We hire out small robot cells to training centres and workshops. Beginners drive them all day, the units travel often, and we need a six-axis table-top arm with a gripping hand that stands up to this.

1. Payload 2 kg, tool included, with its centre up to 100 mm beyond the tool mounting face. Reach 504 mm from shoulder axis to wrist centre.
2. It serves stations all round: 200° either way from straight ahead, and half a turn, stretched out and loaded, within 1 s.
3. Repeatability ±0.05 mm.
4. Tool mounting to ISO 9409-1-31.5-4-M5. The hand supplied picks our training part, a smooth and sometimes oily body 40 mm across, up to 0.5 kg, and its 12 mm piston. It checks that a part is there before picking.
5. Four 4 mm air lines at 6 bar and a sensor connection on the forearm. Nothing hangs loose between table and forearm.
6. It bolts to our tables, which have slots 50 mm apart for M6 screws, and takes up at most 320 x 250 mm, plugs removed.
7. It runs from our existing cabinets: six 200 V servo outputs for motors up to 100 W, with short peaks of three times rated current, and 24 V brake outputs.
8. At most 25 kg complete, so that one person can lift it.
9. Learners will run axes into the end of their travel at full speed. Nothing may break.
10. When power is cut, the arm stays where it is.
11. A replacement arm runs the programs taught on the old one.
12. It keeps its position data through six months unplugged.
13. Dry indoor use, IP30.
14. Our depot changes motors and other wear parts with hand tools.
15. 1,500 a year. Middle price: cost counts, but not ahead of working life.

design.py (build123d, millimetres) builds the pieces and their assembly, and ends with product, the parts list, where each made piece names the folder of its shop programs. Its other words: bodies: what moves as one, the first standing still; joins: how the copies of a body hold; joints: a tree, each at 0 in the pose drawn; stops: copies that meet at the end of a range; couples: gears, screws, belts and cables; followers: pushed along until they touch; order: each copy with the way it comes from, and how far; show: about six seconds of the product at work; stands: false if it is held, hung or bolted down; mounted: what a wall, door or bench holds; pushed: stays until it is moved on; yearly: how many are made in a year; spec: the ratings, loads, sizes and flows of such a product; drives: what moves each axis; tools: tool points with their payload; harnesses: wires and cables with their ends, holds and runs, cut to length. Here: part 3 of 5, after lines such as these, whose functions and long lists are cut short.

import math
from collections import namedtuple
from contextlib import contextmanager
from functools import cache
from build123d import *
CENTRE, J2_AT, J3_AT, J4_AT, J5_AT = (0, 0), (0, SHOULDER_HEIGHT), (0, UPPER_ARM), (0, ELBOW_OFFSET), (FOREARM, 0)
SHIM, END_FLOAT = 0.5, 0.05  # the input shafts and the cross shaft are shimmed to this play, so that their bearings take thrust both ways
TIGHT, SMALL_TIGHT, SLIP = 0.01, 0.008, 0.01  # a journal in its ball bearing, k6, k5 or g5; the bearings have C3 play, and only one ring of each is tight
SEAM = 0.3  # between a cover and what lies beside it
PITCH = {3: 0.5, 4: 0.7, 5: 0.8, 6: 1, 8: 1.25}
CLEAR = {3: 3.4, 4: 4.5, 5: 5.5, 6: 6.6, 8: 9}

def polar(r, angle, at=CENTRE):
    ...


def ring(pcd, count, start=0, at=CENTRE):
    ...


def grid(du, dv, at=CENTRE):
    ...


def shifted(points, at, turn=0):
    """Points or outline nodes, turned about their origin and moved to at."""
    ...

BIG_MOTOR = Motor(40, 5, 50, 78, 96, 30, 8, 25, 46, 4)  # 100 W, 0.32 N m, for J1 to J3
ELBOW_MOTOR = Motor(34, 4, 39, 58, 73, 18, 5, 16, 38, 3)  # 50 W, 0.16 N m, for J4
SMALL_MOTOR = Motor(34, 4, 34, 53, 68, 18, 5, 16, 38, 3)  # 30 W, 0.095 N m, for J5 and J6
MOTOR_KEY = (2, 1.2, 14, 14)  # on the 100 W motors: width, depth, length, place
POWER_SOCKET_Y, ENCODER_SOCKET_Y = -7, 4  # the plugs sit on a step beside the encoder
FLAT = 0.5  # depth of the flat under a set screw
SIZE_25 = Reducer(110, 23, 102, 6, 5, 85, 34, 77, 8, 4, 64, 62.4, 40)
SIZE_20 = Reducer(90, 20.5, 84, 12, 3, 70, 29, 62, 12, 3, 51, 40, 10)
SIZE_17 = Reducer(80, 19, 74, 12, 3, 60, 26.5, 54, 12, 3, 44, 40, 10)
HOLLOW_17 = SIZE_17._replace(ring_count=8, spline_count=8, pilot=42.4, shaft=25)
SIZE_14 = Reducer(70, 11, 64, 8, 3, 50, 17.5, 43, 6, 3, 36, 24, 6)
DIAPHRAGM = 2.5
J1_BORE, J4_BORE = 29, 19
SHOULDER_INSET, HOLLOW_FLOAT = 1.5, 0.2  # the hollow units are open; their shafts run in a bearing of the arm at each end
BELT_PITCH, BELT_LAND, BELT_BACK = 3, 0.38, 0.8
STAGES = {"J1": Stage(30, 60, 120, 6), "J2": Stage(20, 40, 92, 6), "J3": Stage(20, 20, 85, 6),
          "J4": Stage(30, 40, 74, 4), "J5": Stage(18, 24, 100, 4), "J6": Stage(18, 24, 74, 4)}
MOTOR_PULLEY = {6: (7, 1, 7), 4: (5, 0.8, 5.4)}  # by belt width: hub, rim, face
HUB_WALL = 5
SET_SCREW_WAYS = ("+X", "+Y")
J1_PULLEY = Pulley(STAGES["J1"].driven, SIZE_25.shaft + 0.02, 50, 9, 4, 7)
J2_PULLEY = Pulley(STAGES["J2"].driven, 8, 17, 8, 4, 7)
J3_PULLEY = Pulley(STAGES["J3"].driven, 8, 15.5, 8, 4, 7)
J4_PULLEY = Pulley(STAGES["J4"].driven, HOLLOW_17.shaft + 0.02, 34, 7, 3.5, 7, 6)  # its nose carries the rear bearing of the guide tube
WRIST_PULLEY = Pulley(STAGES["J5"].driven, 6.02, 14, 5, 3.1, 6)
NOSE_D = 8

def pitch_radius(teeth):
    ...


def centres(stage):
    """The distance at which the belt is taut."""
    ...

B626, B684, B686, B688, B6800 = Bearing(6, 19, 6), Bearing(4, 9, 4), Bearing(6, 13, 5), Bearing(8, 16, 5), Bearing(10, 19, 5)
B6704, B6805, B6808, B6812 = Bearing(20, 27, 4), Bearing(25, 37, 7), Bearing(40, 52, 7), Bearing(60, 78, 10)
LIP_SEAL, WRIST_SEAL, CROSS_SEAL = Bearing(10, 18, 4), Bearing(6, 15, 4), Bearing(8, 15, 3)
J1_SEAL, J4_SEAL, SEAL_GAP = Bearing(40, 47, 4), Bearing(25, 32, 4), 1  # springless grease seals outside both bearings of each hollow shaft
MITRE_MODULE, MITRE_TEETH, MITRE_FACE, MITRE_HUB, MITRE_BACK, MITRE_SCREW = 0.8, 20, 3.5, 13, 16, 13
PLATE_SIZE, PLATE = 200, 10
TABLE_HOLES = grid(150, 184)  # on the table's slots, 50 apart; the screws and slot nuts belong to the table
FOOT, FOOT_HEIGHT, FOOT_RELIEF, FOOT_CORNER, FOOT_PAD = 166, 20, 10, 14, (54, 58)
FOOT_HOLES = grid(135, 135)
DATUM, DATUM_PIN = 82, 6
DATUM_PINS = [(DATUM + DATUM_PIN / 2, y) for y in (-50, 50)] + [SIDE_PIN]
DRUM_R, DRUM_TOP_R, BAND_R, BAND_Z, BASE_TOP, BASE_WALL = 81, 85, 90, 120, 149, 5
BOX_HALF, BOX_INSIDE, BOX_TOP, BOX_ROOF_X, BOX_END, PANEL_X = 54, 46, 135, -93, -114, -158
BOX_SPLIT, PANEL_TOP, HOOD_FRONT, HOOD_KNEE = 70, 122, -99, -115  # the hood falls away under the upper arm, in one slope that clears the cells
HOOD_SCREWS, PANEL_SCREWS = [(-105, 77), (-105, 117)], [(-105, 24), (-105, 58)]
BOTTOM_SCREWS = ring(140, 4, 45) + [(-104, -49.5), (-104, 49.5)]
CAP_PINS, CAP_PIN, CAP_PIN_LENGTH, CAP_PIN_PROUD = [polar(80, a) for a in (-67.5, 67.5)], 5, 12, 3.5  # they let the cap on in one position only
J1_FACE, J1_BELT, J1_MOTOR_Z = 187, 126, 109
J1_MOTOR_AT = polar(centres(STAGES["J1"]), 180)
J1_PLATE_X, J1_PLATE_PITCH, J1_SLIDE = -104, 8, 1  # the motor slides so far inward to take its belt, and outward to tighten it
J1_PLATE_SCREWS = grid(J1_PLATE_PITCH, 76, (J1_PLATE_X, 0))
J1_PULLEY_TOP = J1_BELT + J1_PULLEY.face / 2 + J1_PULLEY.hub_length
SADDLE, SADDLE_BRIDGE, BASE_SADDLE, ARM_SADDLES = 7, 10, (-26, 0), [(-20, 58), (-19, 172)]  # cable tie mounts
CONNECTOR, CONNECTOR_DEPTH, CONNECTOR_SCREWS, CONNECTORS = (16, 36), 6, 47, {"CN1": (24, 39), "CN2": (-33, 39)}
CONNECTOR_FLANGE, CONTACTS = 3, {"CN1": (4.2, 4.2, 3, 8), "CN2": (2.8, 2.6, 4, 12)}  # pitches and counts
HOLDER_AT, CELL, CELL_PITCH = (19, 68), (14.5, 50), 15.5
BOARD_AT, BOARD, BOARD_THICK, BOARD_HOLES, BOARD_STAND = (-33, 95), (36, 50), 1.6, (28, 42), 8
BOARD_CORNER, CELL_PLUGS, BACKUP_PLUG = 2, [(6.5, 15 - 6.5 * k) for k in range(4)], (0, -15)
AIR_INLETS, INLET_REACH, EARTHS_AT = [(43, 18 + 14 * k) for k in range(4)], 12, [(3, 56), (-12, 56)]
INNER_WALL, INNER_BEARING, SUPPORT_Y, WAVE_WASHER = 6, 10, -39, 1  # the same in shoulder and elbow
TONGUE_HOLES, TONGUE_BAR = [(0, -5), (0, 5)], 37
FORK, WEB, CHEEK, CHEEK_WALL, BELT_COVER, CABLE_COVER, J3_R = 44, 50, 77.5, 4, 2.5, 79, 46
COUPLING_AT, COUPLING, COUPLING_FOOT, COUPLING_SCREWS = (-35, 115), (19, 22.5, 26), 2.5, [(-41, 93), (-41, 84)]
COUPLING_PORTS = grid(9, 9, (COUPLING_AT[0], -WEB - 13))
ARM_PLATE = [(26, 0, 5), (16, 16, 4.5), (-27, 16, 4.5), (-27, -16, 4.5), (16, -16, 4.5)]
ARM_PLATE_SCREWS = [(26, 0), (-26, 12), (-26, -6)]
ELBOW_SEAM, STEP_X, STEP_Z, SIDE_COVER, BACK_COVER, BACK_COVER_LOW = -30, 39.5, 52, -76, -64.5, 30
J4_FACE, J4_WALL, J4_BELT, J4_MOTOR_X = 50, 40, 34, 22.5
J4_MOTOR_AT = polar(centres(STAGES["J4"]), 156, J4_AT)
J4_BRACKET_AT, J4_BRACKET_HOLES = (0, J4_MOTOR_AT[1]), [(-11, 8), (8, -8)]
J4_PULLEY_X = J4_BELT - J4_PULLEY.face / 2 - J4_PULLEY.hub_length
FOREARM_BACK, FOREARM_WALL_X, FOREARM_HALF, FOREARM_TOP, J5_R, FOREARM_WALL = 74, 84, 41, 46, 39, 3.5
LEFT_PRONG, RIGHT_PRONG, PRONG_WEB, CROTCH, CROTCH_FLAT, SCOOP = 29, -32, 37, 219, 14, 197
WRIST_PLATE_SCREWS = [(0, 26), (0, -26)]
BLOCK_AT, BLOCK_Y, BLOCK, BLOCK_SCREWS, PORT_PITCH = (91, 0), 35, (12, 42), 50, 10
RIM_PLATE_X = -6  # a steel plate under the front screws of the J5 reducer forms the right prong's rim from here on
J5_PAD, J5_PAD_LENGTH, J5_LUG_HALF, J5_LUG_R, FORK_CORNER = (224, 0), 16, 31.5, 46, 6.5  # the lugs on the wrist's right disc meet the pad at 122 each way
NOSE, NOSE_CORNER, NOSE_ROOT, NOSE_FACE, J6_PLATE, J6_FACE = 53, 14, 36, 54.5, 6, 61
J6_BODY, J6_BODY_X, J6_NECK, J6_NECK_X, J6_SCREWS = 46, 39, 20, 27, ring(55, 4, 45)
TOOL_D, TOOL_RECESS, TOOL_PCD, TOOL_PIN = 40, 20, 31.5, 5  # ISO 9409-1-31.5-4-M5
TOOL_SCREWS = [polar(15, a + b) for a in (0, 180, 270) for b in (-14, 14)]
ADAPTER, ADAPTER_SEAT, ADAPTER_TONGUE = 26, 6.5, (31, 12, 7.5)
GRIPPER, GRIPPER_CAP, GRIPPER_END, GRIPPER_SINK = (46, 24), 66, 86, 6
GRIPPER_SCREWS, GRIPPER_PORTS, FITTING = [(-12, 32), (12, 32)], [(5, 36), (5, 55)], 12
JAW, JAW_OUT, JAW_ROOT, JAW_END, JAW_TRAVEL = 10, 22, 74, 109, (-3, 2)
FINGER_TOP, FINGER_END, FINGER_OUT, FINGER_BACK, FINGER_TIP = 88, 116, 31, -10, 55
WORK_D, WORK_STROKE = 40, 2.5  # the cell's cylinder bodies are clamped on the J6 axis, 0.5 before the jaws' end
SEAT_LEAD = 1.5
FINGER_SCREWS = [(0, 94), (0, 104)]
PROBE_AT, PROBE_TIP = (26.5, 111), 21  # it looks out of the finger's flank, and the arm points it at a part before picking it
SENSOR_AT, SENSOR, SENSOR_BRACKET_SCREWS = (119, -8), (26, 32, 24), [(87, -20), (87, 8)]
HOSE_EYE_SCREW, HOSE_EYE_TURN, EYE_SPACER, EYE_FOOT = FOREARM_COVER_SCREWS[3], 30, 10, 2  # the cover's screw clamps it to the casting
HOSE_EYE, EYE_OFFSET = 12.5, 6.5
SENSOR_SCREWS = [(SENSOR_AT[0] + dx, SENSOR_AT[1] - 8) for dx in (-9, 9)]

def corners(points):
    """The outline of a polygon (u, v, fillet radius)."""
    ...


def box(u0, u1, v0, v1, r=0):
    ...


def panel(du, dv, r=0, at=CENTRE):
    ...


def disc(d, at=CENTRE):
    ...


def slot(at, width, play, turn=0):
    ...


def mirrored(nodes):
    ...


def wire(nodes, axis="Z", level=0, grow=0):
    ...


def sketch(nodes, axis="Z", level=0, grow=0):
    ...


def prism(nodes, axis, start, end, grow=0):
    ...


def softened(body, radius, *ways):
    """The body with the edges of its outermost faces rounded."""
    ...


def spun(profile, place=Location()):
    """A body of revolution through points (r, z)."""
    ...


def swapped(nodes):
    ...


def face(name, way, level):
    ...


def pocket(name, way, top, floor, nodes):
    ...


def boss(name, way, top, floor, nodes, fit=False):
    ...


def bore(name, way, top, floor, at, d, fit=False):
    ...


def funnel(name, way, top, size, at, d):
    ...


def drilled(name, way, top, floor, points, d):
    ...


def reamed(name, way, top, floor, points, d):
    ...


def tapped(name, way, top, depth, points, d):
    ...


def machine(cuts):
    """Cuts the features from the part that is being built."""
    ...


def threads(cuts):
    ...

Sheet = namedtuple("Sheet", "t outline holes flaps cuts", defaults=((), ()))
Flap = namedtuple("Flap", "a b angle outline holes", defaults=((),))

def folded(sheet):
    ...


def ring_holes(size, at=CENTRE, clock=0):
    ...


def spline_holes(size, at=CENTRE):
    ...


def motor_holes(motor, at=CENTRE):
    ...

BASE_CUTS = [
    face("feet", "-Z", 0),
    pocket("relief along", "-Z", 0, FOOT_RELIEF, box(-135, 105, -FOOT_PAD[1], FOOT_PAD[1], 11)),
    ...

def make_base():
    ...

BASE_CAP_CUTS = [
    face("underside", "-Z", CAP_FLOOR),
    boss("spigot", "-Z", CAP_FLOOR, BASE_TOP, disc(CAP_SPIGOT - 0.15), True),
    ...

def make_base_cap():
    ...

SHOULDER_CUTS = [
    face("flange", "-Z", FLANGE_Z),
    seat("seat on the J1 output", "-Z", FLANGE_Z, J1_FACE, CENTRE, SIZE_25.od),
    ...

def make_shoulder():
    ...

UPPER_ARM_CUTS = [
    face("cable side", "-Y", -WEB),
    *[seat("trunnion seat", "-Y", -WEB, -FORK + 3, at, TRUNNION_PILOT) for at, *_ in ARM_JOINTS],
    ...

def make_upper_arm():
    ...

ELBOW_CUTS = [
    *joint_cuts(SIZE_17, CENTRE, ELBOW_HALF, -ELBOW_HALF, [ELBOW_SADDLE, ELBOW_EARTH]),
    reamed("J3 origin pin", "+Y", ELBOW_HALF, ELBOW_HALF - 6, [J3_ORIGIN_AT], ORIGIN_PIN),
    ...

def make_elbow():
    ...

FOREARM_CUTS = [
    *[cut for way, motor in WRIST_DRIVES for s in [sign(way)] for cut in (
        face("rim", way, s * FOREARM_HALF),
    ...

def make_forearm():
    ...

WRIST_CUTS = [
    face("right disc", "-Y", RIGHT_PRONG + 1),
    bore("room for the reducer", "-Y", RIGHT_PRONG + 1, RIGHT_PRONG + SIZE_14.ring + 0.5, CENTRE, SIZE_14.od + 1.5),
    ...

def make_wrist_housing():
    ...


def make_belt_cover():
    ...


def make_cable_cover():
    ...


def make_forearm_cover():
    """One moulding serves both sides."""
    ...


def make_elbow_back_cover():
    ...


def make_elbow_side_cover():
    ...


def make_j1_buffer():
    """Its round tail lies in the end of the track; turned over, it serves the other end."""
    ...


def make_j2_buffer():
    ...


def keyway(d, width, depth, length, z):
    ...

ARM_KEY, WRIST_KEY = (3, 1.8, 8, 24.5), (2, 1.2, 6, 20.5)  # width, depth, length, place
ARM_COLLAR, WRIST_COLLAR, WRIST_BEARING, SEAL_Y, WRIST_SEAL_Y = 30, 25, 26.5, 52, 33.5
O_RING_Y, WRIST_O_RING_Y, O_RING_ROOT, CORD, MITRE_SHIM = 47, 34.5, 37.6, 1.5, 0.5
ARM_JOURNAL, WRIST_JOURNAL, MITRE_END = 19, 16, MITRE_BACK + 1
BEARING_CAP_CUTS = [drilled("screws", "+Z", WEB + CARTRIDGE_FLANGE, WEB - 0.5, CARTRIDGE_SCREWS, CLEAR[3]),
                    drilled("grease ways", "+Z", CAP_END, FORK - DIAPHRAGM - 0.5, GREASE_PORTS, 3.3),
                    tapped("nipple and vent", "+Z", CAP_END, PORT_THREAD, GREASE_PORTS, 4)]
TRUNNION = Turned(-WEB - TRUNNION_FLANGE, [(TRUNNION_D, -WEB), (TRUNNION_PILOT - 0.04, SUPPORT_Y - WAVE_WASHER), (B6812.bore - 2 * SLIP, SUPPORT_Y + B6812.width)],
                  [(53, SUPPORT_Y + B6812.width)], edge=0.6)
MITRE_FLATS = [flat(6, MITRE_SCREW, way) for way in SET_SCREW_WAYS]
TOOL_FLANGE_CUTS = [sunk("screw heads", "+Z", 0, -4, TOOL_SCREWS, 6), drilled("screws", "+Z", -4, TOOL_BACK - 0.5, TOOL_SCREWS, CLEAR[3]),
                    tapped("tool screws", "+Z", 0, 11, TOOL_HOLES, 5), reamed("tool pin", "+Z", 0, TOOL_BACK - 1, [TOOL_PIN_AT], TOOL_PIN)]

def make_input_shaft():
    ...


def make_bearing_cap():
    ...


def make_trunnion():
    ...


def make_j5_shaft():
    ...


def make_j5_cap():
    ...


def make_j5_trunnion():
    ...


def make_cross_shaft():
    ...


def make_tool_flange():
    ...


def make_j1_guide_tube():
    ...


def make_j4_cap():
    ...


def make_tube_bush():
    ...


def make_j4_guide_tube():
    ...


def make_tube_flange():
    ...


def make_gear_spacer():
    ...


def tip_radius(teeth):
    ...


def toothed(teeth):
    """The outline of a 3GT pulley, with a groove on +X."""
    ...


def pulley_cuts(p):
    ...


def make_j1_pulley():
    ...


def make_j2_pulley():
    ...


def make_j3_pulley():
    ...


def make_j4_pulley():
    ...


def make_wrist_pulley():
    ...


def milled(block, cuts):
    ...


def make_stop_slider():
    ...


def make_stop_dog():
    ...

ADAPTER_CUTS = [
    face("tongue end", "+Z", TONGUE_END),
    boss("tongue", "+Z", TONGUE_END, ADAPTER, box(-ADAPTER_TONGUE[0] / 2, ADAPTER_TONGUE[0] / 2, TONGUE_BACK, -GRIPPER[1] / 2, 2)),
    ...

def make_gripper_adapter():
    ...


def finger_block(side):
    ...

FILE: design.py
def finger_cuts(side):
    gap, way = -JAW_TRAVEL[0], "+X" if side > 0 else "-X"
    plan = corners([(JAW_OUT, FINGER_BACK, 0), (FINGER_OUT, FINGER_BACK, 1), (FINGER_OUT, 16, 2), (17, 38, 2), (11, 43, 5.5),
                    (11, FINGER_TIP, 5), (gap + 0.2, FINGER_TIP, 1), (gap + 0.2, 20, 2), (JAW_OUT, 11, 8)])
    return [
        face("top", "-Z", FINGER_TOP),
        boss("outline", "-Z", FINGER_TOP, FINGER_END + 0.5, plan if side > 0 else mirrored(plan)),
        bore("groove for pistons and springs", "-Z", FINGER_TOP, FINGER_END + 0.5, (-side, 47), 12),
        face("underside", "+Z", FINGER_END),
        bore("seat for bodies and caps", "+Z", FINGER_END, JAW_END + 0.5, (side * WORK_STROKE, 0), WORK_D),
        funnel("lead-in of the seat", "+Z", FINGER_END, SEAT_LEAD, (side * WORK_STROKE, 0), WORK_D),
        pocket("slope", way, side * (FINGER_OUT + 4), side * (gap - 0.5), corners([(-14, 73, 5.5), (70, 73, 5.5), (70, 103, 5.5), (43, 103, 5.5)])),
        drilled("jaw screws", way, side * (FINGER_OUT + 4), side * (JAW_OUT - 0.5), FINGER_SCREWS, CLEAR[4]),
        drilled("light passage", "-Y", FINGER_BACK, 27, [(side * PROBE_AT[0], PROBE_AT[1])], 3.3),
        tapped("fibre probe", "-Y", FINGER_BACK, 11, [(side * PROBE_AT[0], PROBE_AT[1])], 4),
    ]


def make_left_finger():
    return milled(finger_block(1), finger_cuts(1))


def make_right_finger():
    return mirror(make_left_finger(), Plane.YZ)

# ================================================================ sheet pieces
def holes(points, d):
    return [disc(d, at) for at in points]


def sharp(*points):
    return [(u, v, 0) for u, v in points]


def symmetric(half):
    """A polygon from its corners on the side of positive u."""
    return half + [(-u, v, r) for u, v, r in reversed(half)]


BOX_SHEET, BRACKET_SHEET, WRIST_SHEET, ARM_SHEET = 1.5, 2, 3, 4  # a tapped plate is as thick as its screw
CLINCH = {3: (4.2, 6.3, 1.5), 4: (5.4, 7.9, 2)}  # self-clinching nuts: hole, body, height
FOLD, WING = BOX_HALF - BOX_SHEET, (FOOT_RELIEF, BOX_SPLIT - SEAM)
ADAPTER_PLATE = Sheet(PLATE, panel(PLATE_SIZE, PLATE_SIZE, 3), [], cuts=[
    drilled("table screws", "+Z", PLATE, -0.5, TABLE_HOLES, CLEAR[6]), tapped("foot bolts", "+Z", PLATE, PLATE + 2.5, FOOT_HOLES, 8),
    reamed("datum pins", "+Z", PLATE, -0.5, DATUM_PINS, DATUM_PIN)])
BOTTOM_PLATE = Sheet(2, [(*CENTRE, 76), (-62, 63.5, -10), (PANEL_X + 3, BOX_HALF - 3, 3), (PANEL_X + 3, 3 - BOX_HALF, 3), (-62, -63.5, -10)],
                     holes(BOTTOM_SCREWS, CLEAR[3]) + holes([BASE_SADDLE], CLINCH[3][0]))
CONNECTOR_HOLES = [(y, z + s * CONNECTOR_SCREWS / 2) for y, z in CONNECTORS.values() for s in (-1, 1)]
HOLDER_SCREWS = [(HOLDER_AT[0] + s * CELL_PITCH, HOLDER_AT[1] + 18) for s in (-1, 1)]
STANDOFFS = grid(*BOARD_HOLES, BOARD_AT)


def wing(side):
    root, height = PANEL_X + BOX_SHEET, WING[1] - WING[0]
    screws = [(WING[1] - z if side > 0 else z - WING[0], x - root) for x, z in PANEL_SCREWS]
    return Flap(*[(side * FOLD, z) for z in WING[::side]], 90, box(0, height, 0, HOOD_FRONT - root), holes(screws, 3.6))


CONNECTOR_PANEL = Sheet(
    BOX_SHEET, symmetric(sharp((FOLD, WING[0]), (FOLD, WING[1]), (FOLD - 1, WING[1]), (FOLD - 1, WING[1] + 2), (FOLD + 1, WING[1] + 2), (FOLD + 1, PANEL_TOP))),
    [panel(CONNECTOR[0] + 0.5, CONNECTOR[1] + 0.5, 1, at) for at in CONNECTORS.values()] + holes(AIR_INLETS, 8.3) + holes(HOLDER_SCREWS + CONNECTOR_HOLES, CLEAR[3])
    + holes(STANDOFFS, CLINCH[3][0]) + holes(EARTHS_AT, CLINCH[4][0]), [wing(1), wing(-1)])
HOOD_TOP = BOX_TOP + 0.5 + BOX_SHEET


def hood_side(side):
    back, drop, knee = HOOD_KNEE + 3, HOOD_TOP - 2 * BOX_SHEET, PANEL_X - BOX_SHEET
    flat = lambda points: [(x - back if side > 0 else HOOD_FRONT - x, drop - z) for x, z in points]
    edge = [(back, drop), (HOOD_FRONT, drop), (HOOD_FRONT, BOX_SPLIT), (knee, BOX_SPLIT), (knee, PANEL_TOP + 1), (HOOD_KNEE - 10, drop - SEAM), (back, drop - SEAM)]
    return Flap(*[(x, side * FOLD) for x in (HOOD_FRONT, back)[::side]], 90, sharp(*flat(edge)[::side]), holes(flat(HOOD_SCREWS), 3.6))


HOOD_NECK, HOOD_SLOPE, HOOD_FALL = FOLD - 1, 45.3, 16.8
HOOD_EAVE, HOOD_RELIEF = FOLD + 1, HOOD_KNEE + BOX_SHEET  # behind the bend reliefs the slope reaches out to the sides, for IP30
MOTOR_HOOD = Sheet(
    BOX_SHEET, swapped(symmetric(sharp((HOOD_EAVE, HOOD_KNEE), (HOOD_EAVE, HOOD_RELIEF), (HOOD_NECK, HOOD_RELIEF), (HOOD_NECK, HOOD_KNEE + 3),
                                       (FOLD, HOOD_KNEE + 3), (FOLD, HOOD_FRONT), (HOOD_NECK, HOOD_FRONT), (HOOD_NECK, -BAND_R - 1)))),
    [], [Flap((HOOD_KNEE, HOOD_EAVE), (HOOD_KNEE, -HOOD_EAVE), HOOD_FALL, box(0, 2 * HOOD_EAVE, 0, HOOD_SLOPE)), hood_side(1), hood_side(-1)])
J1_PLATE_CORNERS = box(J1_MOTOR_AT[0] - 20, BOX_ROOF_X - 0.5 - J1_SLIDE, -45, 45, 4.5)
J1_SLOT_PLAY = J1_PLATE_PITCH + 2 * J1_SLIDE - (CLEAR[4] - 4)
J1_MOTOR_PLATE = Sheet(  # its nose reaches into the belt's way
    ARM_SHEET, J1_PLATE_CORNERS[:2] + disc(36, J1_MOTOR_AT) + J1_PLATE_CORNERS[2:],
    [disc(BIG_MOTOR.pilot + 0.2, J1_MOTOR_AT)] + [slot((J1_PLATE_X, y), CLEAR[4], J1_SLOT_PLAY) for _, y in J1_PLATE_SCREWS[1:3]],
    cuts=[tapped("motor screws", "+Z", ARM_SHEET, ARM_SHEET + 2, shifted(motor_holes(BIG_MOTOR), J1_MOTOR_AT, 45), 4)])
ARM_MOTOR_PLATE = Sheet(ARM_SHEET, ARM_PLATE, [disc(BIG_MOTOR.pilot + 0.2)] + [slot(at, CLEAR[4], 1.6, 90) for at in ARM_PLATE_SCREWS],
                        cuts=[tapped("motor screws", "+Z", ARM_SHEET, ARM_SHEET + 2, motor_holes(BIG_MOTOR), 4)])
WRIST_MOTOR_PLATE = Sheet(
    WRIST_SHEET, symmetric([(1.5, -26, 4.5), (13, -13.5, 4.5), (13, 13.5, 4.5), (1.5, 26, 4.5)]),
    [disc(SMALL_MOTOR.pilot + 0.2)] + [slot(at, CLEAR[3], 3) for at in WRIST_PLATE_SCREWS],
    cuts=[tapped("motor screws", "+Z", WRIST_SHEET, WRIST_SHEET + 1.5, motor_holes(SMALL_MOTOR), 3)])
J4_FOLD, J4_HALF, J4_NOTCH = J4_MOTOR_X - BRACKET_SHEET, 17.5, ELBOW_MOTOR.pilot / 2 + 0.1
J4_SEAT, J4_SLIDE = ELBOW_SEAM - J4_MOTOR_AT[0] - 2 * BRACKET_SHEET, 1
J4_TIP = J4_SEAT + J4_HALF + J4_SLIDE
J4_MOTOR_BRACKET = Sheet(  # the motor slides in from the side with its pulley on, and back out in the slots to tighten the belt
    BRACKET_SHEET, box(-17, J4_FOLD, -J4_HALF, J4_HALF), holes(J4_BRACKET_HOLES, CLEAR[3]),
    [Flap((J4_FOLD, -J4_HALF), (J4_FOLD, J4_HALF), 90,
          [*sharp((0, 0), (2 * J4_HALF, 0), (2 * J4_HALF, J4_TIP), (J4_HALF + J4_NOTCH, J4_TIP)), (J4_HALF, J4_SEAT - J4_SLIDE, -J4_NOTCH),
           *sharp((J4_HALF - J4_NOTCH, J4_TIP), (0, J4_TIP))],
          [slot(at, CLEAR[3], 2 * J4_SLIDE, 90) for at in shifted(motor_holes(ELBOW_MOTOR), (J4_HALF, J4_SEAT), 90)])])
CABLE_TONGUE = Sheet(
    3, corners(swapped(symmetric([(9.5, -4.5, 2), (9.5, 4.5, 2), (3.5, 4.5, 1), (3.5, TONGUE_BAR - 3, 1), (14, TONGUE_BAR - 3, 2.5),
                                    (14, TONGUE_BAR + 3, 2.5)]))), holes(TONGUE_HOLES, CLEAR[3]))
RIM_SCREWS, RIM_END, RIM_BORE_R = [at for at in ring_holes(SIZE_14) if at[0] > 0], RIM_PLATE_X + SEAM, 26
RIM_PLATE = Sheet(FOREARM_HALF - PRONG_WEB, [*sharp((RIM_END, -RIM_BORE_R), (RIM_END, -J5_R - 0.4)), (*CENTRE, J5_R),
                                             *sharp((RIM_END, J5_R + 0.4), (RIM_END, RIM_BORE_R)), (*CENTRE, -RIM_BORE_R)], [],
                  cuts=[drilled("reducer screws", "+Z", FOREARM_HALF - PRONG_WEB, -0.5, RIM_SCREWS, CLEAR[3])])
SENSOR_SPAN, SENSOR_EDGES = (79, 138), (-27, 15)
SENSOR_BRACKET = Sheet(2, box(*SENSOR_SPAN, *SENSOR_EDGES), holes(SENSOR_BRACKET_SCREWS, CLEAR[4]) + holes(SENSOR_SCREWS, CLEAR[3]),
                       [Flap(*[(x, SENSOR_EDGES[1]) for x in reversed(SENSOR_SPAN)], 90, box(0, SENSOR_SPAN[1] - SENSOR_SPAN[0], 0, 6.5))])


def make_adapter_plate():
    return folded(ADAPTER_PLATE)


def make_bottom_plate():
    return folded(BOTTOM_PLATE)


def make_connector_panel():
    return folded(CONNECTOR_PANEL)


def make_motor_hood():
    return folded(MOTOR_HOOD)


def make_j1_motor_plate():
    return folded(J1_MOTOR_PLATE)


def make_arm_motor_plate():
    return folded(ARM_MOTOR_PLATE)


def make_wrist_motor_plate():
    return folded(WRIST_MOTOR_PLATE)


def make_j4_motor_bracket():
    return folded(J4_MOTOR_BRACKET)


def make_cable_tongue():
    return folded(CABLE_TONGUE)


def make_rim_plate():
    return folded(RIM_PLATE)


def make_sensor_bracket():
    return folded(SENSOR_BRACKET)


def make_battery_board():
    with BuildPart() as board:
        with BuildSketch():
            RectangleRounded(*BOARD, BOARD_CORNER)
            with GridLocations(*BOARD_HOLES, 2, 2):
                Circle(1.6, mode=Mode.SUBTRACT)
        extrude(amount=BOARD_THICK)
    return board.part


# ================================================================ bought units
def rod(d, start, end, at=CENTRE, mode=Mode.ADD, axis="Z"):
    add(prism(disc(d, at), axis, start, end), mode=mode)


def hollow(d, start, end, points=(CENTRE,), axis="Z"):
    add([prism(disc(d, at), axis, start, end) for at in points], mode=Mode.SUBTRACT)


def hexagon(across, start, end):
    return prism(sharp(*ring(across / math.cos(math.pi / 6), 6)), "Z", start, end)


def motor_case(m, start, end):
    """A length of a motor's square case, with its corners scooped for the screw heads."""
    with BuildPart() as case:
        add(prism(panel(m.square, m.square, 4), "Z", -start, -end))
        hollow(m.screw * 2.5, -m.flange, -m.length, ring(m.pcd + m.screw / 2, 4, 45))
    return case.part


def motor_stator(m):
    with BuildPart() as stator:
        add(motor_case(m, 0, m.stator))
        rod(m.pilot, 0, 2)
        hollow(CLEAR[m.screw], 0, -m.flange, ring(m.pcd, 4, 45))
        hollow(m.square * 0.5, -m.flange - 3, 3 - m.stator)
        hollow(m.shaft + 0.1, 2, -m.stator)
    return stator.part


def motor_rotor(m):
    with BuildPart() as rotor:
        rod(m.shaft, m.shaft_length, 6 - m.length)
        rod(m.square * 0.5 - 0.8, -m.flange - 3.2, 3.2 - m.stator)  # magnets
        rod(m.square * 0.65, -m.stator - 2, -m.stator - 4)  # brake disc
        rod(m.shaft + 2, 6 - m.length, 8 - m.length)  # encoder magnet
        if m is BIG_MOTOR:
            machine([keyway(m.shaft, *MOTOR_KEY)])
        else:
            add([prism(shifted(box(m.shaft / 2 - FLAT, m.shaft, -5, 5), CENTRE, turn), "Z", 3, m.shaft_length) for turn in (0, 90)], mode=Mode.SUBTRACT)
    return rotor.part


def socket_at(m, y):
    return m.square / 2 - 5.5, y


def motor_brake(m):
    with BuildPart() as brake:
        add(motor_case(m, m.stator, m.brake))
        hollow(m.square * 0.7, -m.stator - 1.7, -m.stator - 4.3)
        hollow(m.shaft + 1, -m.stator, -m.brake)
        for y, width in ((POWER_SOCKET_Y, 7.5), (ENCODER_SOCKET_Y, 13)) * (m is not ELBOW_MOTOR):
            add(prism(panel(7.5, width, 0, socket_at(m, y)), "Z", -m.brake, -m.brake - 1))
        add(motor_case(m, m.stator, m.length), mode=Mode.INTERSECT)
    return brake.part


def motor_encoder(m):
    with BuildPart() as encoder:
        rod(m.square - 6, -m.brake, -m.length)
        add(prism(box(m.square / 2 - 10.5, m.square, -m.square, m.square), "Z", 0, -m.length), mode=Mode.SUBTRACT)
        hollow(m.shaft + 3, -m.brake, 5 - m.length)
    return encoder.part


def hub_keyway(bore, key, start, end):
    add(prism(box(0, bore / 2 + key[0] - key[1] + 0.2, -key[0] / 2, key[0] / 2), "Z", start, end, 0.01), mode=Mode.SUBTRACT)


def motor_pulley(stage, bore):
    hub, rim, width = MOTOR_PULLEY[stage.width]
    d = 2 * tip_radius(stage.motor)
    with BuildPart() as pulley:
        add(prism(toothed(stage.motor), "Z", hub + rim, hub + rim + width))
        rod(d + 4.5, hub, hub + rim)
        rod(d + 4.5, hub + rim + width, hub + 2 * rim + width)
        rod(bore + 2 * HUB_WALL, 0, hub)
        hollow(bore, 0, 30)
        for way in SET_SCREW_WAYS:
            hollow(3, 0, 20, [(0, hub / 2)], way)
        if bore == BIG_MOTOR.shaft:
            hub_keyway(bore, MOTOR_KEY, 0, 30)
    return pulley.part


def belt_run(stage):
    """Pitch radii of the driven and the motor pulley, the slant of the straight runs, and their length."""
    r1, r2, c = pitch_radius(stage.driven), pitch_radius(stage.motor), centres(stage)
    slant = math.asin((r1 - r2) / c)
    return r1, r2, slant, c * math.cos(slant)


def on_belt(stage, s, out):
    """The point s along the pitch line, clockwise from the top of the driven pulley, and out outside it."""
    r1, r2, slant, run = belt_run(stage)
    x, normal = 0, math.pi / 2 - slant
    for r, next_x, next_r, wrap in ((r1, centres(stage), r2, math.pi - 2 * slant), (r2, 0, r1, 2 * math.pi)):
        if s < run:
            return x + (r + out) * math.cos(normal) + s * math.sin(normal), (r + out) * math.sin(normal) - s * math.cos(normal)
        s, x = s - run, next_x
        if s < next_r * wrap:
            return polar(next_r + out, math.degrees(normal - s / next_r), (x, 0))
        s, normal = s - next_r * wrap, normal - wrap


def belt(stage):
    r1, r2, *_ = belt_run(stage)
    tooth, inside = ((-0.93, 0), (-0.72, 0.68), (-0.28, 1.06), (0.28, 1.06), (0.72, 0.68), (0.93, 0)), []
    for k in range(stage.teeth):
        root, below = (Vector(on_belt(stage, (k + 0.5) * BELT_PITCH, -BELT_LAND - depth)) for depth in (0, 1))
        inside += [root + Vector(0, 0, along).cross(below - root) + (below - root) * depth for along, depth in tooth]
    with BuildPart() as loop:
        extrude(Face(wire([(0, 0, r1), (centres(stage), 0, r2)], grow=BELT_BACK), [Wire.make_polygon(inside)]), stage.width, dir=(0, 0, 1))
    return loop.part


def ring_depth(size):
    return size.ring if size in (SIZE_25, HOLLOW_17) else 2 * size.ring_screw + 2


def reducer_ring(size):
    """The hat-shaped flexspline with the outer ring of the crossed roller bearing."""
    with BuildPart() as hat:
        rod(size.od, 0, size.ring)
        chamfer(hat.edges().filter_by(GeomType.CIRCLE), 0.3)
        hollow(size.spline + 0.2, DIAPHRAGM, size.ring)
        rod(size.flex, DIAPHRAGM, size.length - 1.5)
        hollow(size.flex - 1.6, DIAPHRAGM, size.length)
        hollow(CLEAR[size.ring_screw] if size is HOLLOW_17 else size.ring_screw, 0, ring_depth(size), ring_holes(size))
        hollow(size.pilot, 0, DIAPHRAGM)
    return hat.part


def reducer_spline(size):
    """The circular spline with the inner ring of the crossed roller bearing."""
    with BuildPart() as spline:
        rod(size.spline, DIAPHRAGM + 0.1, size.length)
        chamfer(spline.edges().filter_by(GeomType.CIRCLE), 0.3)
        hollow(size.flex + 0.3, 0, size.length)
        hollow(size.spline_screw, size.length, size.length - 3 * size.spline_screw, spline_holes(size))
    return spline.part


def wave_generator(size, start, end, key, bearing, nose):
    """It sits between the shaft's collar and the inner ring that its nose touches."""
    with BuildPart() as cam:
        rod(size.flex - 1.8, end - 6, end)
        rod(size.shaft + 8, start, end)
        rod(size.shaft + 1.5, end, nose - 0.5)
        rod(bearing.bore * 1.3, end, nose)
        hollow(size.shaft, start, end)
        hollow(bearing.bore + 0.1, end, nose)
        hub_keyway(size.shaft, key, start, end)
    return cam.part


def hollow_generator(size, bore, bearings, seal, pulley_end, screw_z):
    near, far = SHOULDER_INSET - bearings[0].width, size.length - SHOULDER_INSET + bearings[1].width
    start, end = min(near - SEAL_GAP - seal.width, pulley_end), max(far + SEAL_GAP + seal.width, pulley_end)
    with BuildPart() as cam:
        rod(size.shaft - SLIP, start, end)
        chamfer(cam.edges().filter_by(GeomType.CIRCLE), 0.8)  # lead-in for the seals
        rod(size.shaft + TIGHT, near, far)
        rod(size.flex - 1.8, size.length - 10, size.length - 2)
        rod(size.shaft + 3, SHOULDER_INSET, size.length - SHOULDER_INSET)
        hollow(bore, start, end)
        for turn in (0, 90):
            add(prism(shifted(box(size.shaft / 2 - FLAT, size.shaft, -9, 9), CENTRE, turn), "Z", screw_z - 2.5, screw_z + 2.5), mode=Mode.SUBTRACT)
    return cam.part


J6_OUTPUT, J6_CUP = 38, 36


def j6_housing():
    with BuildPart() as case:
        add(prism(panel(NOSE, NOSE, NOSE_CORNER), "Z", NOSE_FACE, NOSE_FACE + J6_PLATE))
        rod(J6_BODY, J6_BODY_X, NOSE_FACE)
        rod(J6_NECK, J6_NECK_X, J6_BODY_X)
        hollow(J6_OUTPUT + 0.2, 51.9, J6_FACE)
        hollow(J6_CUP + 0.3, J6_BODY_X + 2, J6_FACE)
        hollow(6.1, 0, J6_FACE)
        hollow(NOSE_D + 2, 0, J6_NECK_X + 4.05)
        hollow(CLEAR[3], NOSE_FACE, J6_FACE, J6_SCREWS)
    return case.part


def j6_output():
    with BuildPart() as output:
        rod(J6_OUTPUT, 52, J6_FACE)
        rod(J6_CUP, J6_BODY_X + 2.5, 52)
        hollow(J6_CUP - 1.6, J6_BODY_X, 51)
        hollow(16, J6_FACE - 2.5, J6_FACE)
        hollow(3, J6_FACE - 7, J6_FACE, TOOL_SCREWS)
    return output.part


def j6_input():
    with BuildPart() as shaft:
        rod(6, 8, 47)
        rod(J6_CUP - 1.8, J6_BODY_X + 2.1, 47)
        rod(NOSE_D, J6_NECK_X, J6_NECK_X + 4)  # inner ring of its input bearing
        machine(MITRE_FLATS)
    return shaft.part


def mitre_gear():
    """The tip of its pitch cone is the origin."""
    r, m = MITRE_MODULE * MITRE_TEETH / 2, MITRE_MODULE
    inner, root = 1 - MITRE_FACE / (r * math.sqrt(2)), 1.25 * m * math.sqrt(0.5)
    flank = [(-1.4 * m, 0.88 * m), (-0.5 * m, 0.82 * m), (0, 0.7 * m), (0.5 * m, 0.52 * m), (m, 0.28 * m)]  # height over the pitch cone, half thickness
    heel = [Vector(r + h * math.sqrt(0.5), w, r - h * math.sqrt(0.5)) for h, w in flank + [(h, -w) for h, w in reversed(flank)]]
    tooth = Solid.make_loft([Wire.make_polygon([p * f for p in heel]) for f in (inner + 0.005, 0.995)], ruled=True)
    with BuildPart() as gear:
        add(spun([(3, (r + root) * inner), ((r - root) * inner, (r + root) * inner), (r - root, r + root), (MITRE_HUB / 2, 2 * r - MITRE_HUB / 2),
                  (MITRE_HUB / 2, MITRE_BACK), (NOSE_D / 2, MITRE_BACK), (NOSE_D / 2, MITRE_END), (3, MITRE_END)]))
        with PolarLocations(0, MITRE_TEETH):
            add(tooth)
        for way in SET_SCREW_WAYS:
            hollow(3, 0, 10, [(0, MITRE_SCREW)], way)
    return gear.part


def bearing_ring(b, outer):
    wall = 0.32 * (b.od - b.bore)
    with BuildPart() as race:
        rod(b.od if outer else b.bore + wall, 0, b.width)
        hollow(b.od - wall if outer else b.bore, 0, b.width)
        if outer:
            add(washer(b.bore + wall + 0.1, b.od - wall, b.width - 0.6).moved(Pos(Z=0.3)))
            add(washer(b.bore + wall / 2 + 0.1, b.od - wall, b.width / 3).moved(Pos(Z=b.width / 3)))
        else:  # raceway
            add(washer(b.bore + wall / 2, b.od, b.width / 3 + 0.06).moved(Pos(Z=b.width / 3 - 0.03)), mode=Mode.SUBTRACT)
    return race.part


def washer(bore, od, thick):
    with BuildPart() as flat_ring:
        rod(od, 0, thick)
        hollow(bore, 0, thick)
    return flat_ring.part


def wave_washer(bore, od, thick):
    wave = [(od * k / 6, (WAVE_WASHER - thick) * (k % 2) - 0.2 * (1 - k % 2)) for k in range(-4, 5)]
    with BuildPart() as spring:
        add(prism(sharp(*wave, *[(x, z + thick) for x, z in reversed(wave)]), "Y", -od, od))
        rod(od, -1, 2, mode=Mode.INTERSECT)
        hollow(bore, -1, 2)
    return spring.part


def lip_seal(size):
    r, outer, w = size.bore / 2, size.od / 2, size.width
    with BuildPart() as seal:
        add(spun([(outer, 0), (outer, w), (r + 0.6, w), (r, 1.2), (r, 0.8), (r + 1, 0.8), (r + 1.4, w - 1), (outer - 1, w - 1), (outer - 1, 0)]))
    return seal.part


def o_ring(bore):
    with BuildPart() as cord:
        Torus((bore + CORD) / 2, CORD / 2)
    return cord.part


def key(width, depth, length, _):
    with BuildPart() as bar:
        add(prism(slot(CENTRE, width + 0.02, length - width, 90), "X", 0, width))
    return bar.part


def pin(d, length):
    with BuildPart() as dowel:
        rod(d, 0, length)
        chamfer(dowel.edges().filter_by(GeomType.CIRCLE), 0.5)
    return dowel.part


def screw(standard, d, length):
    head, across = {3: (5.5, 2.5), 4: (7, 3), 5: (8.5, 4), 6: (10, 5), 8: (13, 6)}[d]
    top = {"ISO4762": [(head / 2, 0), (head / 2, 0.9 * d), (head / 2 - 0.1 * d, d), (0, d)], "ISO4026": [(0, 0)],
           "ISO7380": [(0.95 * d, 0), (0.95 * d, 0.1 * d), (0.75 * d, 0.38 * d), (0.45 * d, 0.55 * d), (0, 0.55 * d)]}[standard]
    across *= {"ISO4762": 1, "ISO7380": 0.8, "ISO4026": 0.6}[standard]
    with BuildPart() as bolt:
        add(spun([(0, -length), (0.38 * d, -length), (d / 2, 0.12 * d - length), (d / 2, 0), *top]))
        add(hexagon(across, top[-1][1], top[-1][1] - 0.45 * d), mode=Mode.SUBTRACT)
    return bolt.part


def nut(d, across, thick):
    with BuildPart() as body:
        add(hexagon(across, 0, thick))
        hollow(d, 0, thick)
    return body.part


def lock_nut():
    with BuildPart() as body:
        add(nut(3, 5.5, 2.4))
        add(spun([(1.5, 2.4), (2.6, 2.4), (2.2, 4), (1.5, 4)]))
    return body.part


def clinch_nut(d):
    shank, across, height = CLINCH[d]
    with BuildPart() as body:
        rod(across, 0, height)
        rod(shank, -0.9, 0)
        hollow(d, -0.9, height)
    return body.part


def nipple(thread, reach, across, height, bore):
    """A screw-in fitting with a hexagon and a round head."""
    with BuildPart() as fitting:
        rod(thread, -reach, 0)
        add(hexagon(across, 0, height / 3))
        rod(across - 0.5, height / 3, height)
        hollow(bore, -reach, height)
    return fitting.part


def gripper_fitting():
    with BuildPart() as fitting:
        add(nipple(3, 3.5, 7, FITTING - 2.5, 1.5))
        rod(5, FITTING - 2.5, FITTING)
        rod(8, FITTING - 1.5, FITTING)  # release ring
        hollow(1.5, 0, FITTING)
    return fitting.part


def fibre_probe():
    with BuildPart() as probe:
        add(nipple(4, 9, 6, 6, 1))
        rod(3, FINGER_BACK - PROBE_TIP, -9)
        hollow(1, FINGER_BACK - PROBE_TIP, 0)
    return probe.part


def backup_cell():
    with BuildPart() as cell:
        add(pin(*CELL))
        add(prism(shifted(box(-1, 14, 0, 0.5), (5, CELL[1]), 35), "Y", -2, 4))  # pull tab
    return cell.part


def stop_pad(d, taper, hole, head):
    with BuildPart() as pad:
        add(spun([(hole / 2, 0), (d / 2, 0), (d / 2 - taper, 9), (head / 2, 9), (head / 2, 3), (hole / 2, 3)]))
    return pad.part


def stop_block():
    """Its rounded back lies in the corner of the fork, so that it cannot turn on its screw."""
    with BuildPart() as pad:
        add(prism(corners([(-4, 0, FORK_CORNER), (4, 0, 0), (4, 10, 1), (-4, 10, 1)]), "Y", -J5_PAD_LENGTH / 2, J5_PAD_LENGTH / 2))
        hollow(3, 0, 7)
    return pad.part


def saddle():
    with BuildPart() as mount:
        add(prism(box(-4.5, SADDLE_BRIDGE + 6, -4.5, 4.5, 2), "Z", 0, SADDLE))
        add(prism(box(-5, SADDLE_BRIDGE - 6, 2, SADDLE), "Y", -5, 5), mode=Mode.SUBTRACT)
        add(prism(box(SADDLE_BRIDGE - 3.5, SADDLE_BRIDGE + 3.5, 0, SADDLE - 2), "Y", -5, 5), mode=Mode.SUBTRACT)  # way for the tie
        hollow(CLEAR[3], 0, 2)
    return mount.part


def cable_bush():
    """It lines a trunnion's bore with a rounded mouth, and its barb catches behind the far end."""
    r, mouth, end = TRUNNION.inside[0][0] / 2 - 0.05, TRUNNION.start, TRUNNION.inside[0][1] + 0.2
    with BuildPart() as bush:
        with BuildSketch(Plane.XZ):
            add(sketch(corners([(r - 1, mouth - 2, 2.5), (r + 3, mouth - 2, 1), (r + 3, mouth, 0), (r, mouth, 0), (r, end, 0),
                                (r + 0.8, end, 0), (r - 0.2, end + 2, 0), (r - 1, end + 2, 0.6)])))
        revolve(axis=Axis.Z)
        add(prism(box(0, 2 * r, -3, 3), "Z", mouth - 3, end + 3), mode=Mode.SUBTRACT)  # slit
    return bush.part


def hose_eye():
    with BuildPart() as mount:
        add(prism(box(-4, EYE_OFFSET + 3, -5, 5, 3), "Z", 0, EYE_FOOT))
        hollow(CLEAR[3], 0, EYE_FOOT)
        with Locations(Location((EYE_OFFSET, 0, HOSE_EYE), (0, 90, 0))):
            Torus(HOSE_EYE - 2.5, 2)
    return mount.part


def connector(contacts):
    """Its flange lies behind the panel, so that it comes away with the harness."""
    with BuildPart() as shell:
        add(prism(panel(*CONNECTOR, 2), "Z", -CONNECTOR_DEPTH, 18))
        add(prism(panel(CONNECTOR[0] + 4, CONNECTOR_SCREWS + 8, 3), "Z", 0, CONNECTOR_FLANGE))
        add(prism(panel(*CONNECTOR, 2), "Z", 8, 18, -1.2), mode=Mode.SUBTRACT)
        hollow(3, 0, CONNECTOR_FLANGE, ring(CONNECTOR_SCREWS, 2, 90))
        with Locations((0, 0, 11)), GridLocations(*contacts):
            Box(0.8, 0.8, 6)
    return shell.part


CELLS = [((k - 1.5) * CELL_PITCH, 8.5) for k in range(4)]


def cell_holder():
    with BuildPart() as holder:
        add(prism(box(-2 * CELL_PITCH - 1, 2 * CELL_PITCH + 1, 0, 17, 2), "Y", 0, 36))
        hollow(CELL[0], 2, 36, CELLS, "Y")
        hollow(3, 0, 4, shifted(HOLDER_SCREWS, (-HOLDER_AT[0], -HOLDER_AT[1])))
    return holder.part


BLOCK_FACE, BLOCK_EAR, BLOCK_INLET = 16, 2.5, -1.5
PORTS = [(k - 1.5) * PORT_PITCH for k in range(4)]


def outlet_block(air):
    with BuildPart() as block:
        add(prism(panel(*BLOCK, 5), "Z", 0, BLOCK_FACE))
        add(prism(panel(*BLOCK, 1), "Z", -4.5, BLOCK_EAR))
        add(prism(slot(CENTRE, 8, BLOCK_SCREWS, 90), "Z", 0, BLOCK_EAR))
        hollow(CLEAR[3], 0, BLOCK_EAR, [(0, s * BLOCK_SCREWS / 2) for s in (-1, 1)])
        if air:
            for v in PORTS:
                rod(8, BLOCK_FACE, BLOCK_FACE + 2, (0, v))
            hollow(4, BLOCK_INLET - 2.2, BLOCK_FACE + 2, [(0, v) for v in PORTS])
            hollow(3, 0, BLOCK[0], [(v, BLOCK_INLET) for v in PORTS], "X")
        else:
            hollow(8, BLOCK_FACE - 7, BLOCK_FACE)
    return block.part


def air_coupling():
    (x, z), (width, height, length) = COUPLING_AT, COUPLING
    with BuildPart() as block:
        add(prism(box(x - width / 2, x + width / 2, -WEB, -WEB - height, 2), "Z", z - length / 2, z + length / 2))
        add(prism([(*COUPLING_SCREWS[1], 4), (COUPLING_SCREWS[1][0], z, 4)], "Y", -WEB, -WEB - COUPLING_FOOT))
        hollow(CLEAR[3], -WEB, -WEB - COUPLING_FOOT, COUPLING_SCREWS, "Y")
        hollow(3, z - length / 2, z + length / 2, COUPLING_PORTS)
    return block.part


PLUG = 27


def round_plug():
    with BuildPart() as plug:
        add(spun([(0, -6), (4, -6), (4, 0), (5, 0), (5, 8), (4.4, 8), (4.4, 19), (2.8, PLUG), (0, PLUG)]))
    return plug.part


SENSOR_PORT, FIBRE_CLAMP = 16, 13


def fibre_amplifier():
    with BuildPart() as case:
        add(softened(prism(panel(*SENSOR[:2], 2), "Z", 0, SENSOR[2]), 1.5, "+Z"))
        screws = shifted(SENSOR_SCREWS, (-SENSOR_AT[0], -SENSOR_AT[1]))
        hollow(CLEAR[3], 0, SENSOR[2], screws)
        hollow(6, SENSOR[2] - 1, SENSOR[2], screws)
        hollow(8, -SENSOR[1] / 2, 7 - SENSOR[1] / 2, [(0, SENSOR_PORT)], "Y")
    return case.part


def fibre_clamp():
    with BuildPart() as clamp:
        add(softened(prism(panel(14, 12, 2, (0, SENSOR_PORT)), "Y", SENSOR[1] / 2, SENSOR[1] / 2 + FIBRE_CLAMP), 1.5, "+Y"))
    return clamp.part


def gripper_body():
    side, front = GRIPPER[0] / 2, GRIPPER[1] / 2
    with BuildPart() as body:
        add(prism(panel(*GRIPPER, 1.5), "Z", ADAPTER, GRIPPER_CAP))
        add(prism(panel(*GRIPPER, 5), "Z", GRIPPER_CAP, JAW_ROOT - 2, -3))
        hollow(CLEAR[3], -front, front, GRIPPER_SCREWS, "Y")
        hollow(6.2, front - GRIPPER_SINK, front, GRIPPER_SCREWS, "Y")
        hollow(3, side - 5, side, GRIPPER_PORTS, "X")
        hollow(4, ADAPTER, GRIPPER_CAP, [(s * (side - 1.2), -4) for s in (-1, 1)])  # switch grooves
    return body.part


def gripper_cap():
    with BuildPart() as cap:
        add(softened(prism(panel(*GRIPPER, 1.5), "Z", GRIPPER_CAP, GRIPPER_END), 1, "+Z"))
        add(prism(panel(*GRIPPER, 5), "Z", GRIPPER_CAP, JAW_ROOT - 2, -3), mode=Mode.SUBTRACT)
        add(prism(box(-JAW / 2, JAW / 2, JAW_ROOT, JAW_END), "X", -30, 30, 0.05), mode=Mode.SUBTRACT)
        add(prism(box(-JAW / 2 - 2, JAW / 2 + 2, JAW_ROOT, JAW_ROOT + 5), "X", -20.05, 20.05, 0.05), mode=Mode.SUBTRACT)
    return cap.part


def gripper_jaw():
    with BuildPart() as jaw:
        add(prism(box(-JAW / 2 - 2, JAW / 2 + 2, JAW_ROOT, JAW_ROOT + 5), "X", 3.05, 18))
        add(prism(box(-JAW / 2, JAW / 2, JAW_ROOT, GRIPPER_END), "X", 3.05, JAW_OUT))
        add(prism(box(-JAW / 2, JAW / 2, JAW_ROOT, JAW_END), "X", JAW_OUT - 8, JAW_OUT))
        hollow(4, JAW_OUT - 8, JAW_OUT, FINGER_SCREWS, "X")
    return jaw.part


# ================================================================ list of pieces
PIECES, SHAPES = {}, {}
WHITE, WHITE_PLASTIC = "#ecebe7 paint", "#ecebe7 plastic"
ALLOY, BAR, STEEL, SHEET = "aluminium A356", "aluminium 6061-T6", "alloy steel 42CrMo4", "steel DC01"


def made(name, make, material, finish, cuts=()):
    SHAPES[name] = (make, ())
    PIECES[name] = {"folder": make.__name__.removeprefix("make_"), "material": material, "finish": finish, "threads": threads(cuts)}


def bought(name, sold_as, shape, *sizes, **facts):
    SHAPES[name] = (shape, sizes)
    PIECES[name] = {"bought": sold_as, **facts}


def female(way, top, depth, points, d):
    return threads([tapped("", way, top, depth, points, d)])


def hub_threads(bore, hub, z):
    return [hole for way in SET_SCREW_WAYS for hole in female(way, hub / 2, (hub - bore) / 2, [(0, z)], 3)]


def thread(d, pitch, start, end, male=True):
    return [{"male": male, "d": d, "pitch": pitch, "from": start, "to": end}]


made("Adapter plate", make_adapter_plate, BAR, "aluminium", ADAPTER_PLATE.cuts)
made("Base", make_base, ALLOY, WHITE, BASE_CUTS)
made("Base cap", make_base_cap, ALLOY, WHITE, BASE_CAP_CUTS)
made("Shoulder", make_shoulder, ALLOY, WHITE, SHOULDER_CUTS)

made("Upper arm", make_upper_arm, ALLOY, WHITE, UPPER_ARM_CUTS)
made("Elbow", make_elbow, ALLOY, WHITE, ELBOW_CUTS)
made("Forearm", make_forearm, ALLOY, WHITE, FOREARM_CUTS)
made("Wrist housing", make_wrist_housing, ALLOY, WHITE, WRIST_CUTS)
made("Belt cover", make_belt_cover, "ABS", WHITE_PLASTIC)
made("Cable cover", make_cable_cover, "ABS", WHITE_PLASTIC)
made("Elbow back cover", make_elbow_back_cover, "ABS", WHITE_PLASTIC)
made("Elbow side cover", make_elbow_side_cover, "ABS", WHITE_PLASTIC)
made("Forearm cover", make_forearm_cover, "ABS", WHITE_PLASTIC)
made("Input shaft", make_input_shaft, STEEL, "bright steel")
made("Bearing cap", make_bearing_cap, BAR, "aluminium", BEARING_CAP_CUTS)
made("Trunnion", make_trunnion, BAR, "aluminium")
made("J5 shaft", make_j5_shaft, STEEL, "bright steel")
made("J5 cap", make_j5_cap, BAR, "aluminium")
made("J5 trunnion", make_j5_trunnion, BAR, "aluminium")
made("Cross shaft", make_cross_shaft, STEEL, "bright steel")
made("Tool flange", make_tool_flange, "stainless steel 303", "stainless steel", TOOL_FLANGE_CUTS)
made("J1 guide tube", make_j1_guide_tube, "acetal (POM)", "white plastic")
made("J4 guide tube", make_j4_guide_tube, "stainless steel 304", "stainless steel")
made("Tube flange", make_tube_flange, BAR, "aluminium")
made("Tube bush", make_tube_bush, "acetal (POM)", "white plastic")
made("J4 cap", make_j4_cap, BAR, "aluminium")
made("Gear spacer", make_gear_spacer, STEEL, "bright steel")
made("Stop slider", make_stop_slider, STEEL, "bright steel")
made("Stop dog", make_stop_dog, STEEL, "bright steel")
made("J1 buffer", make_j1_buffer, "TPU", "black rubber")
made("J2 buffer", make_j2_buffer, "TPU", "black rubber")
made("J1 pulley", make_j1_pulley, BAR, "aluminium", pulley_cuts(J1_PULLEY))
made("J2 pulley", make_j2_pulley, BAR, "aluminium", pulley_cuts(J2_PULLEY))
made("J3 pulley", make_j3_pulley, BAR, "aluminium", pulley_cuts(J3_PULLEY))
made("J4 pulley", make_j4_pulley, BAR, "aluminium", pulley_cuts(J4_PULLEY))
made("Wrist pulley", make_wrist_pulley, BAR, "aluminium", pulley_cuts(WRIST_PULLEY))
made("Gripper adapter", make_gripper_adapter, BAR, "aluminium", ADAPTER_CUTS)
made("Left finger", make_left_finger, BAR, "aluminium", finger_cuts(1))
made("Right finger", make_right_finger, BAR, "aluminium", finger_cuts(-1))
made("Bottom plate", make_bottom_plate, SHEET, "zinc steel", BOTTOM_PLATE.cuts)
made("Connector panel", make_connector_panel, SHEET, "black paint", CONNECTOR_PANEL.cuts)
made("Motor hood", make_motor_hood, SHEET, "black paint")
made("J1 motor plate", make_j1_motor_plate, SHEET, "zinc steel", J1_MOTOR_PLATE.cuts)
made("Arm motor plate", make_arm_motor_plate, SHEET, "zinc steel", ARM_MOTOR_PLATE.cuts)
made("Wrist motor plate", make_wrist_motor_plate, SHEET, "zinc steel", WRIST_MOTOR_PLATE.cuts)
made("J4 motor bracket", make_j4_motor_bracket, SHEET, "zinc steel", J4_MOTOR_BRACKET.cuts)
made("Cable tongue", make_cable_tongue, SHEET, "zinc steel")
made("Rim plate", make_rim_plate, SHEET, "zinc steel")
made("Sensor bracket", make_sensor_bracket, "aluminium 5052-H32", "aluminium")
made("Battery board", make_battery_board, "FR4", "green plastic")

MOTORS = {BIG_MOTOR: ("Arm motor", "AC servo motor 200 V 100 W, 0.32 N m, with 24 V brake and absolute encoder", (330, 90, 200, 40)),
          ELBOW_MOTOR: ("Elbow motor", "AC servo motor 200 V 50 W, 0.16 N m, with 24 V brake and absolute encoder", (195, 50, 100, 20)),
          SMALL_MOTOR: ("Wrist motor", "AC servo motor 200 V 30 W, 0.095 N m, with 24 V brake and absolute encoder", (160, 40, 100, 20))}
for motor, (name, sold_as, grams) in MOTORS.items():
    bought(f"{name} stator", sold_as, motor_stator, motor, material="steel", finish="black paint", grams=grams[0])
    bought(f"{name} rotor", sold_as, motor_rotor, motor, material="steel", finish="bright steel", grams=grams[1])
    bought(f"{name} brake", sold_as, motor_brake, motor, material="steel", finish="dark grey paint", grams=grams[2])
    bought(f"{name} encoder", sold_as, motor_encoder, motor, material="PBT-GF30", finish="black plastic", grams=grams[3])

RATIOS = {"J1": 50, "J2": 100, "J3": 100, "J4": 50, "J5": 50, "J6": 30}
J1_PULLEY_Z = J1_FACE - J1_PULLEY_TOP
ARM_GENERATOR = (FORK - ARM_COLLAR, FORK - ARM_JOURNAL, ARM_KEY, B688, FORK - INNER_BEARING - B688.width)
for axis, size, kind, grams, generator in (
        ("J1", SIZE_25, "open hollow unit 25", (620, 420, 270),
         (hollow_generator, SIZE_25, J1_BORE, (B6808, B6808), J1_SEAL, J1_PULLEY_Z + J1_PULLEY.hub_length + J1_PULLEY.face, J1_PULLEY_Z + J1_PULLEY.screw)),
        ("J2", SIZE_20, "unit 20", (430, 290, 90), (wave_generator, SIZE_20, *ARM_GENERATOR)),
        ("J3", SIZE_17, "unit 17", (310, 200, 60), (wave_generator, SIZE_17, *ARM_GENERATOR)),
        ("J4", HOLLOW_17, "open hollow unit 17", (310, 200, 150),
         (hollow_generator, HOLLOW_17, J4_BORE, (B6805, B6805), J4_SEAL, J4_PULLEY_X - J4_FACE, J4_PULLEY_X - J4_FACE + J4_PULLEY.screw)),
        ("J5", SIZE_14, "flat unit 14", (180, 110, 40), (wave_generator, SIZE_14, -RIGHT_PRONG - WRIST_COLLAR, -RIGHT_PRONG - WRIST_JOURNAL, WRIST_KEY, B684, SIZE_14.length))):
    sold_as = f"strain wave reducer, {kind}, {RATIOS[axis]} to 1, with crossed roller bearing"
    bought(f"{axis} flexspline", sold_as, reducer_ring, size, material="alloy steel", finish="grey steel", grams=grams[0],
           threads=[] if size is HOLLOW_17 else female("-Z", 0, ring_depth(size), ring_holes(size), size.ring_screw))
    bought(f"{axis} circular spline", sold_as, reducer_spline, size, material="alloy steel", finish="bright steel", grams=grams[1],
           threads=female("+Z", size.length, 3 * size.spline_screw, spline_holes(size), size.spline_screw))
    bought(f"{axis} wave generator", sold_as, *generator, material="alloy steel", finish="bright steel", grams=grams[2])
J6_UNIT = f"strain wave reducer, mini unit 14, {RATIOS['J6']} to 1, with input shaft and output bearing"
bought("J6 circular spline", J6_UNIT, j6_housing, material="alloy steel", finish="bright steel", grams=140)
bought("J6 flexspline", J6_UNIT, j6_output, material="alloy steel", finish="bright steel", grams=80, threads=female("+Z", J6_FACE, 7, TOOL_SCREWS, 3))
bought("J6 wave generator", J6_UNIT, j6_input, material="alloy steel", finish="bright steel", grams=45)

MOTOR_PULLEYS = {"J1": "J1 motor pulley", "J2": "Arm motor pulley", "J3": "Arm motor pulley", "J4": "J4 motor pulley", "J5": "Wrist motor pulley", "J6": "Wrist motor pulley"}
AXIS_MOTOR = dict(zip(STAGES, [BIG_MOTOR] * 3 + [ELBOW_MOTOR] + [SMALL_MOTOR] * 2))
for axis, stage in STAGES.items():
    shaft = AXIS_MOTOR[axis].shaft
    bought(f"{axis} belt", f"timing belt {stage.teeth * BELT_PITCH}-3GT-{stage.width}", belt, stage, material="rubber CR", finish="black rubber", grams=round(stage.teeth * stage.width / 140))
    bought(MOTOR_PULLEYS[axis], f"timing pulley 3GT, {stage.motor} teeth, {stage.width} mm belt, bore {shaft}" + " with keyway" * (shaft == BIG_MOTOR.shaft),
           motor_pulley, stage, shaft, material="aluminium 6061",
           finish="aluminium", grams=round(stage.motor ** 2 * stage.width / 260), threads=hub_threads(shaft, shaft + 2 * HUB_WALL, MOTOR_PULLEY[stage.width][0] / 2))
bought("Mitre gear", "mitre bevel gear, module 0.8, 20 teeth, bore 6, hardened", mitre_gear, material="hardened steel", finish="blackened steel", grams=9,
       threads=hub_threads(6, MITRE_HUB, MITRE_SCREW))

BEARINGS = {B626: "Bearing 626", B684: "Bearing 684", B686: "Bearing 686", B688: "Bearing 688", B6704: "Bearing 6704", B6800: "Bearing 6800", B6805: "Bearing 6805",
            B6808: "Bearing 6808", B6812: "Bearing 6812"}
for bearing, name in BEARINGS.items():
    thin = bearing.bore >= 20
    sold_as = f"thin section bearing {bearing.bore} x {bearing.od} x {bearing.width}, radial, {'shielded' if bearing is B6704 else 'sealed'}" if thin else name.upper()
    for race, share in (("outer", 0.7), ("inner", 0.3)):
        facts = dict(material="bearing steel", finish="ground steel", grams=round(share * {B6704: 6, B6805: 22, B6808: 32, B6812: 104}[bearing])) if thin else {}
        bought(f"{name} {race} ring", sold_as, bearing_ring, bearing, race == "outer", **facts)
bought("Trunnion wave washer", "wave washer 60.3 x 64.5 x 0.4", wave_washer, 60.3, 64.5, 0.4, material="spring steel", finish="blackened steel", grams=1.3, flexible=True)
for name, sizes, grams in (("Arm shim", (15.5, 18.8, SHIM), 0.35), ("Wrist shim", (10.2, 12.8, SHIM), 0.2), ("Gear shim", (6.1, 12, MITRE_SHIM), 0.3)):
    bought(name, "shim ring {} x {} x {}, picked from steps of 0.05".format(*sizes), washer, *sizes, material="spring steel", finish="bright steel", grams=grams)
for name, size, grams in (("Lip seal", LIP_SEAL, 1.5), ("Wrist lip seal", WRIST_SEAL, 1), ("Cross shaft seal", CROSS_SEAL, 0.8), ("J1 seal", J1_SEAL, 3), ("J4 seal", J4_SEAL, 2)):
    bought(name, "shaft seal {} x {} x {}".format(*size), lip_seal, size, material="rubber NBR", finish="black rubber", grams=grams)
for name, d in (("O-ring", 37.5), ("Wrist O-ring", 21.5)):
    bought(name, f"ORING {d}x{CORD}", o_ring, d)
bought("Motor key", "parallel key DIN 6885 A 2 x 2 x 14", key, *MOTOR_KEY, material="steel C45", finish="bright steel", grams=0.45)
bought("Arm key", "parallel key DIN 6885 A 3 x 3 x 8", key, *ARM_KEY, material="steel C45", finish="bright steel", grams=0.7)
bought("Wrist key", "parallel key DIN 6885 A 2 x 2 x 6", key, *WRIST_KEY, material="steel C45", finish="bright steel", grams=0.25)
bought("Grease nipple", "grease nipple M4", nipple, 4, 4, 5.5, 3, 1, material="steel", finish="zinc steel", grams=1, threads=thread(4, PITCH[4], (0, 0, 0), (0, 0, -4)))
bought("Datum pin", "ISO2338 6x26", pin, DATUM_PIN, 26)
bought("Tool pin", "ISO2338 5x12", pin, TOOL_PIN, 12)
bought("Cap dowel", f"ISO2338 {CAP_PIN}x{CAP_PIN_LENGTH}", pin, CAP_PIN, CAP_PIN_LENGTH)
bought("Foot washer", "ISO7089 M8", washer, 8.4, 16, 1.6)
bought("Stop pad", "urethane bumper 16 x 9, 64 Shore D, with steel washer", stop_pad, 16, 0.5, CLEAR[3], 6.4, material="TPU", finish="black rubber", grams=3)
bought("Stop block", f"urethane bumper {J5_PAD_LENGTH} x 8 x 10, 64 Shore D, with M3 insert", stop_block, material="TPU", finish="black rubber", grams=4, threads=female("-Z", 0, 7, [CENTRE], 3))
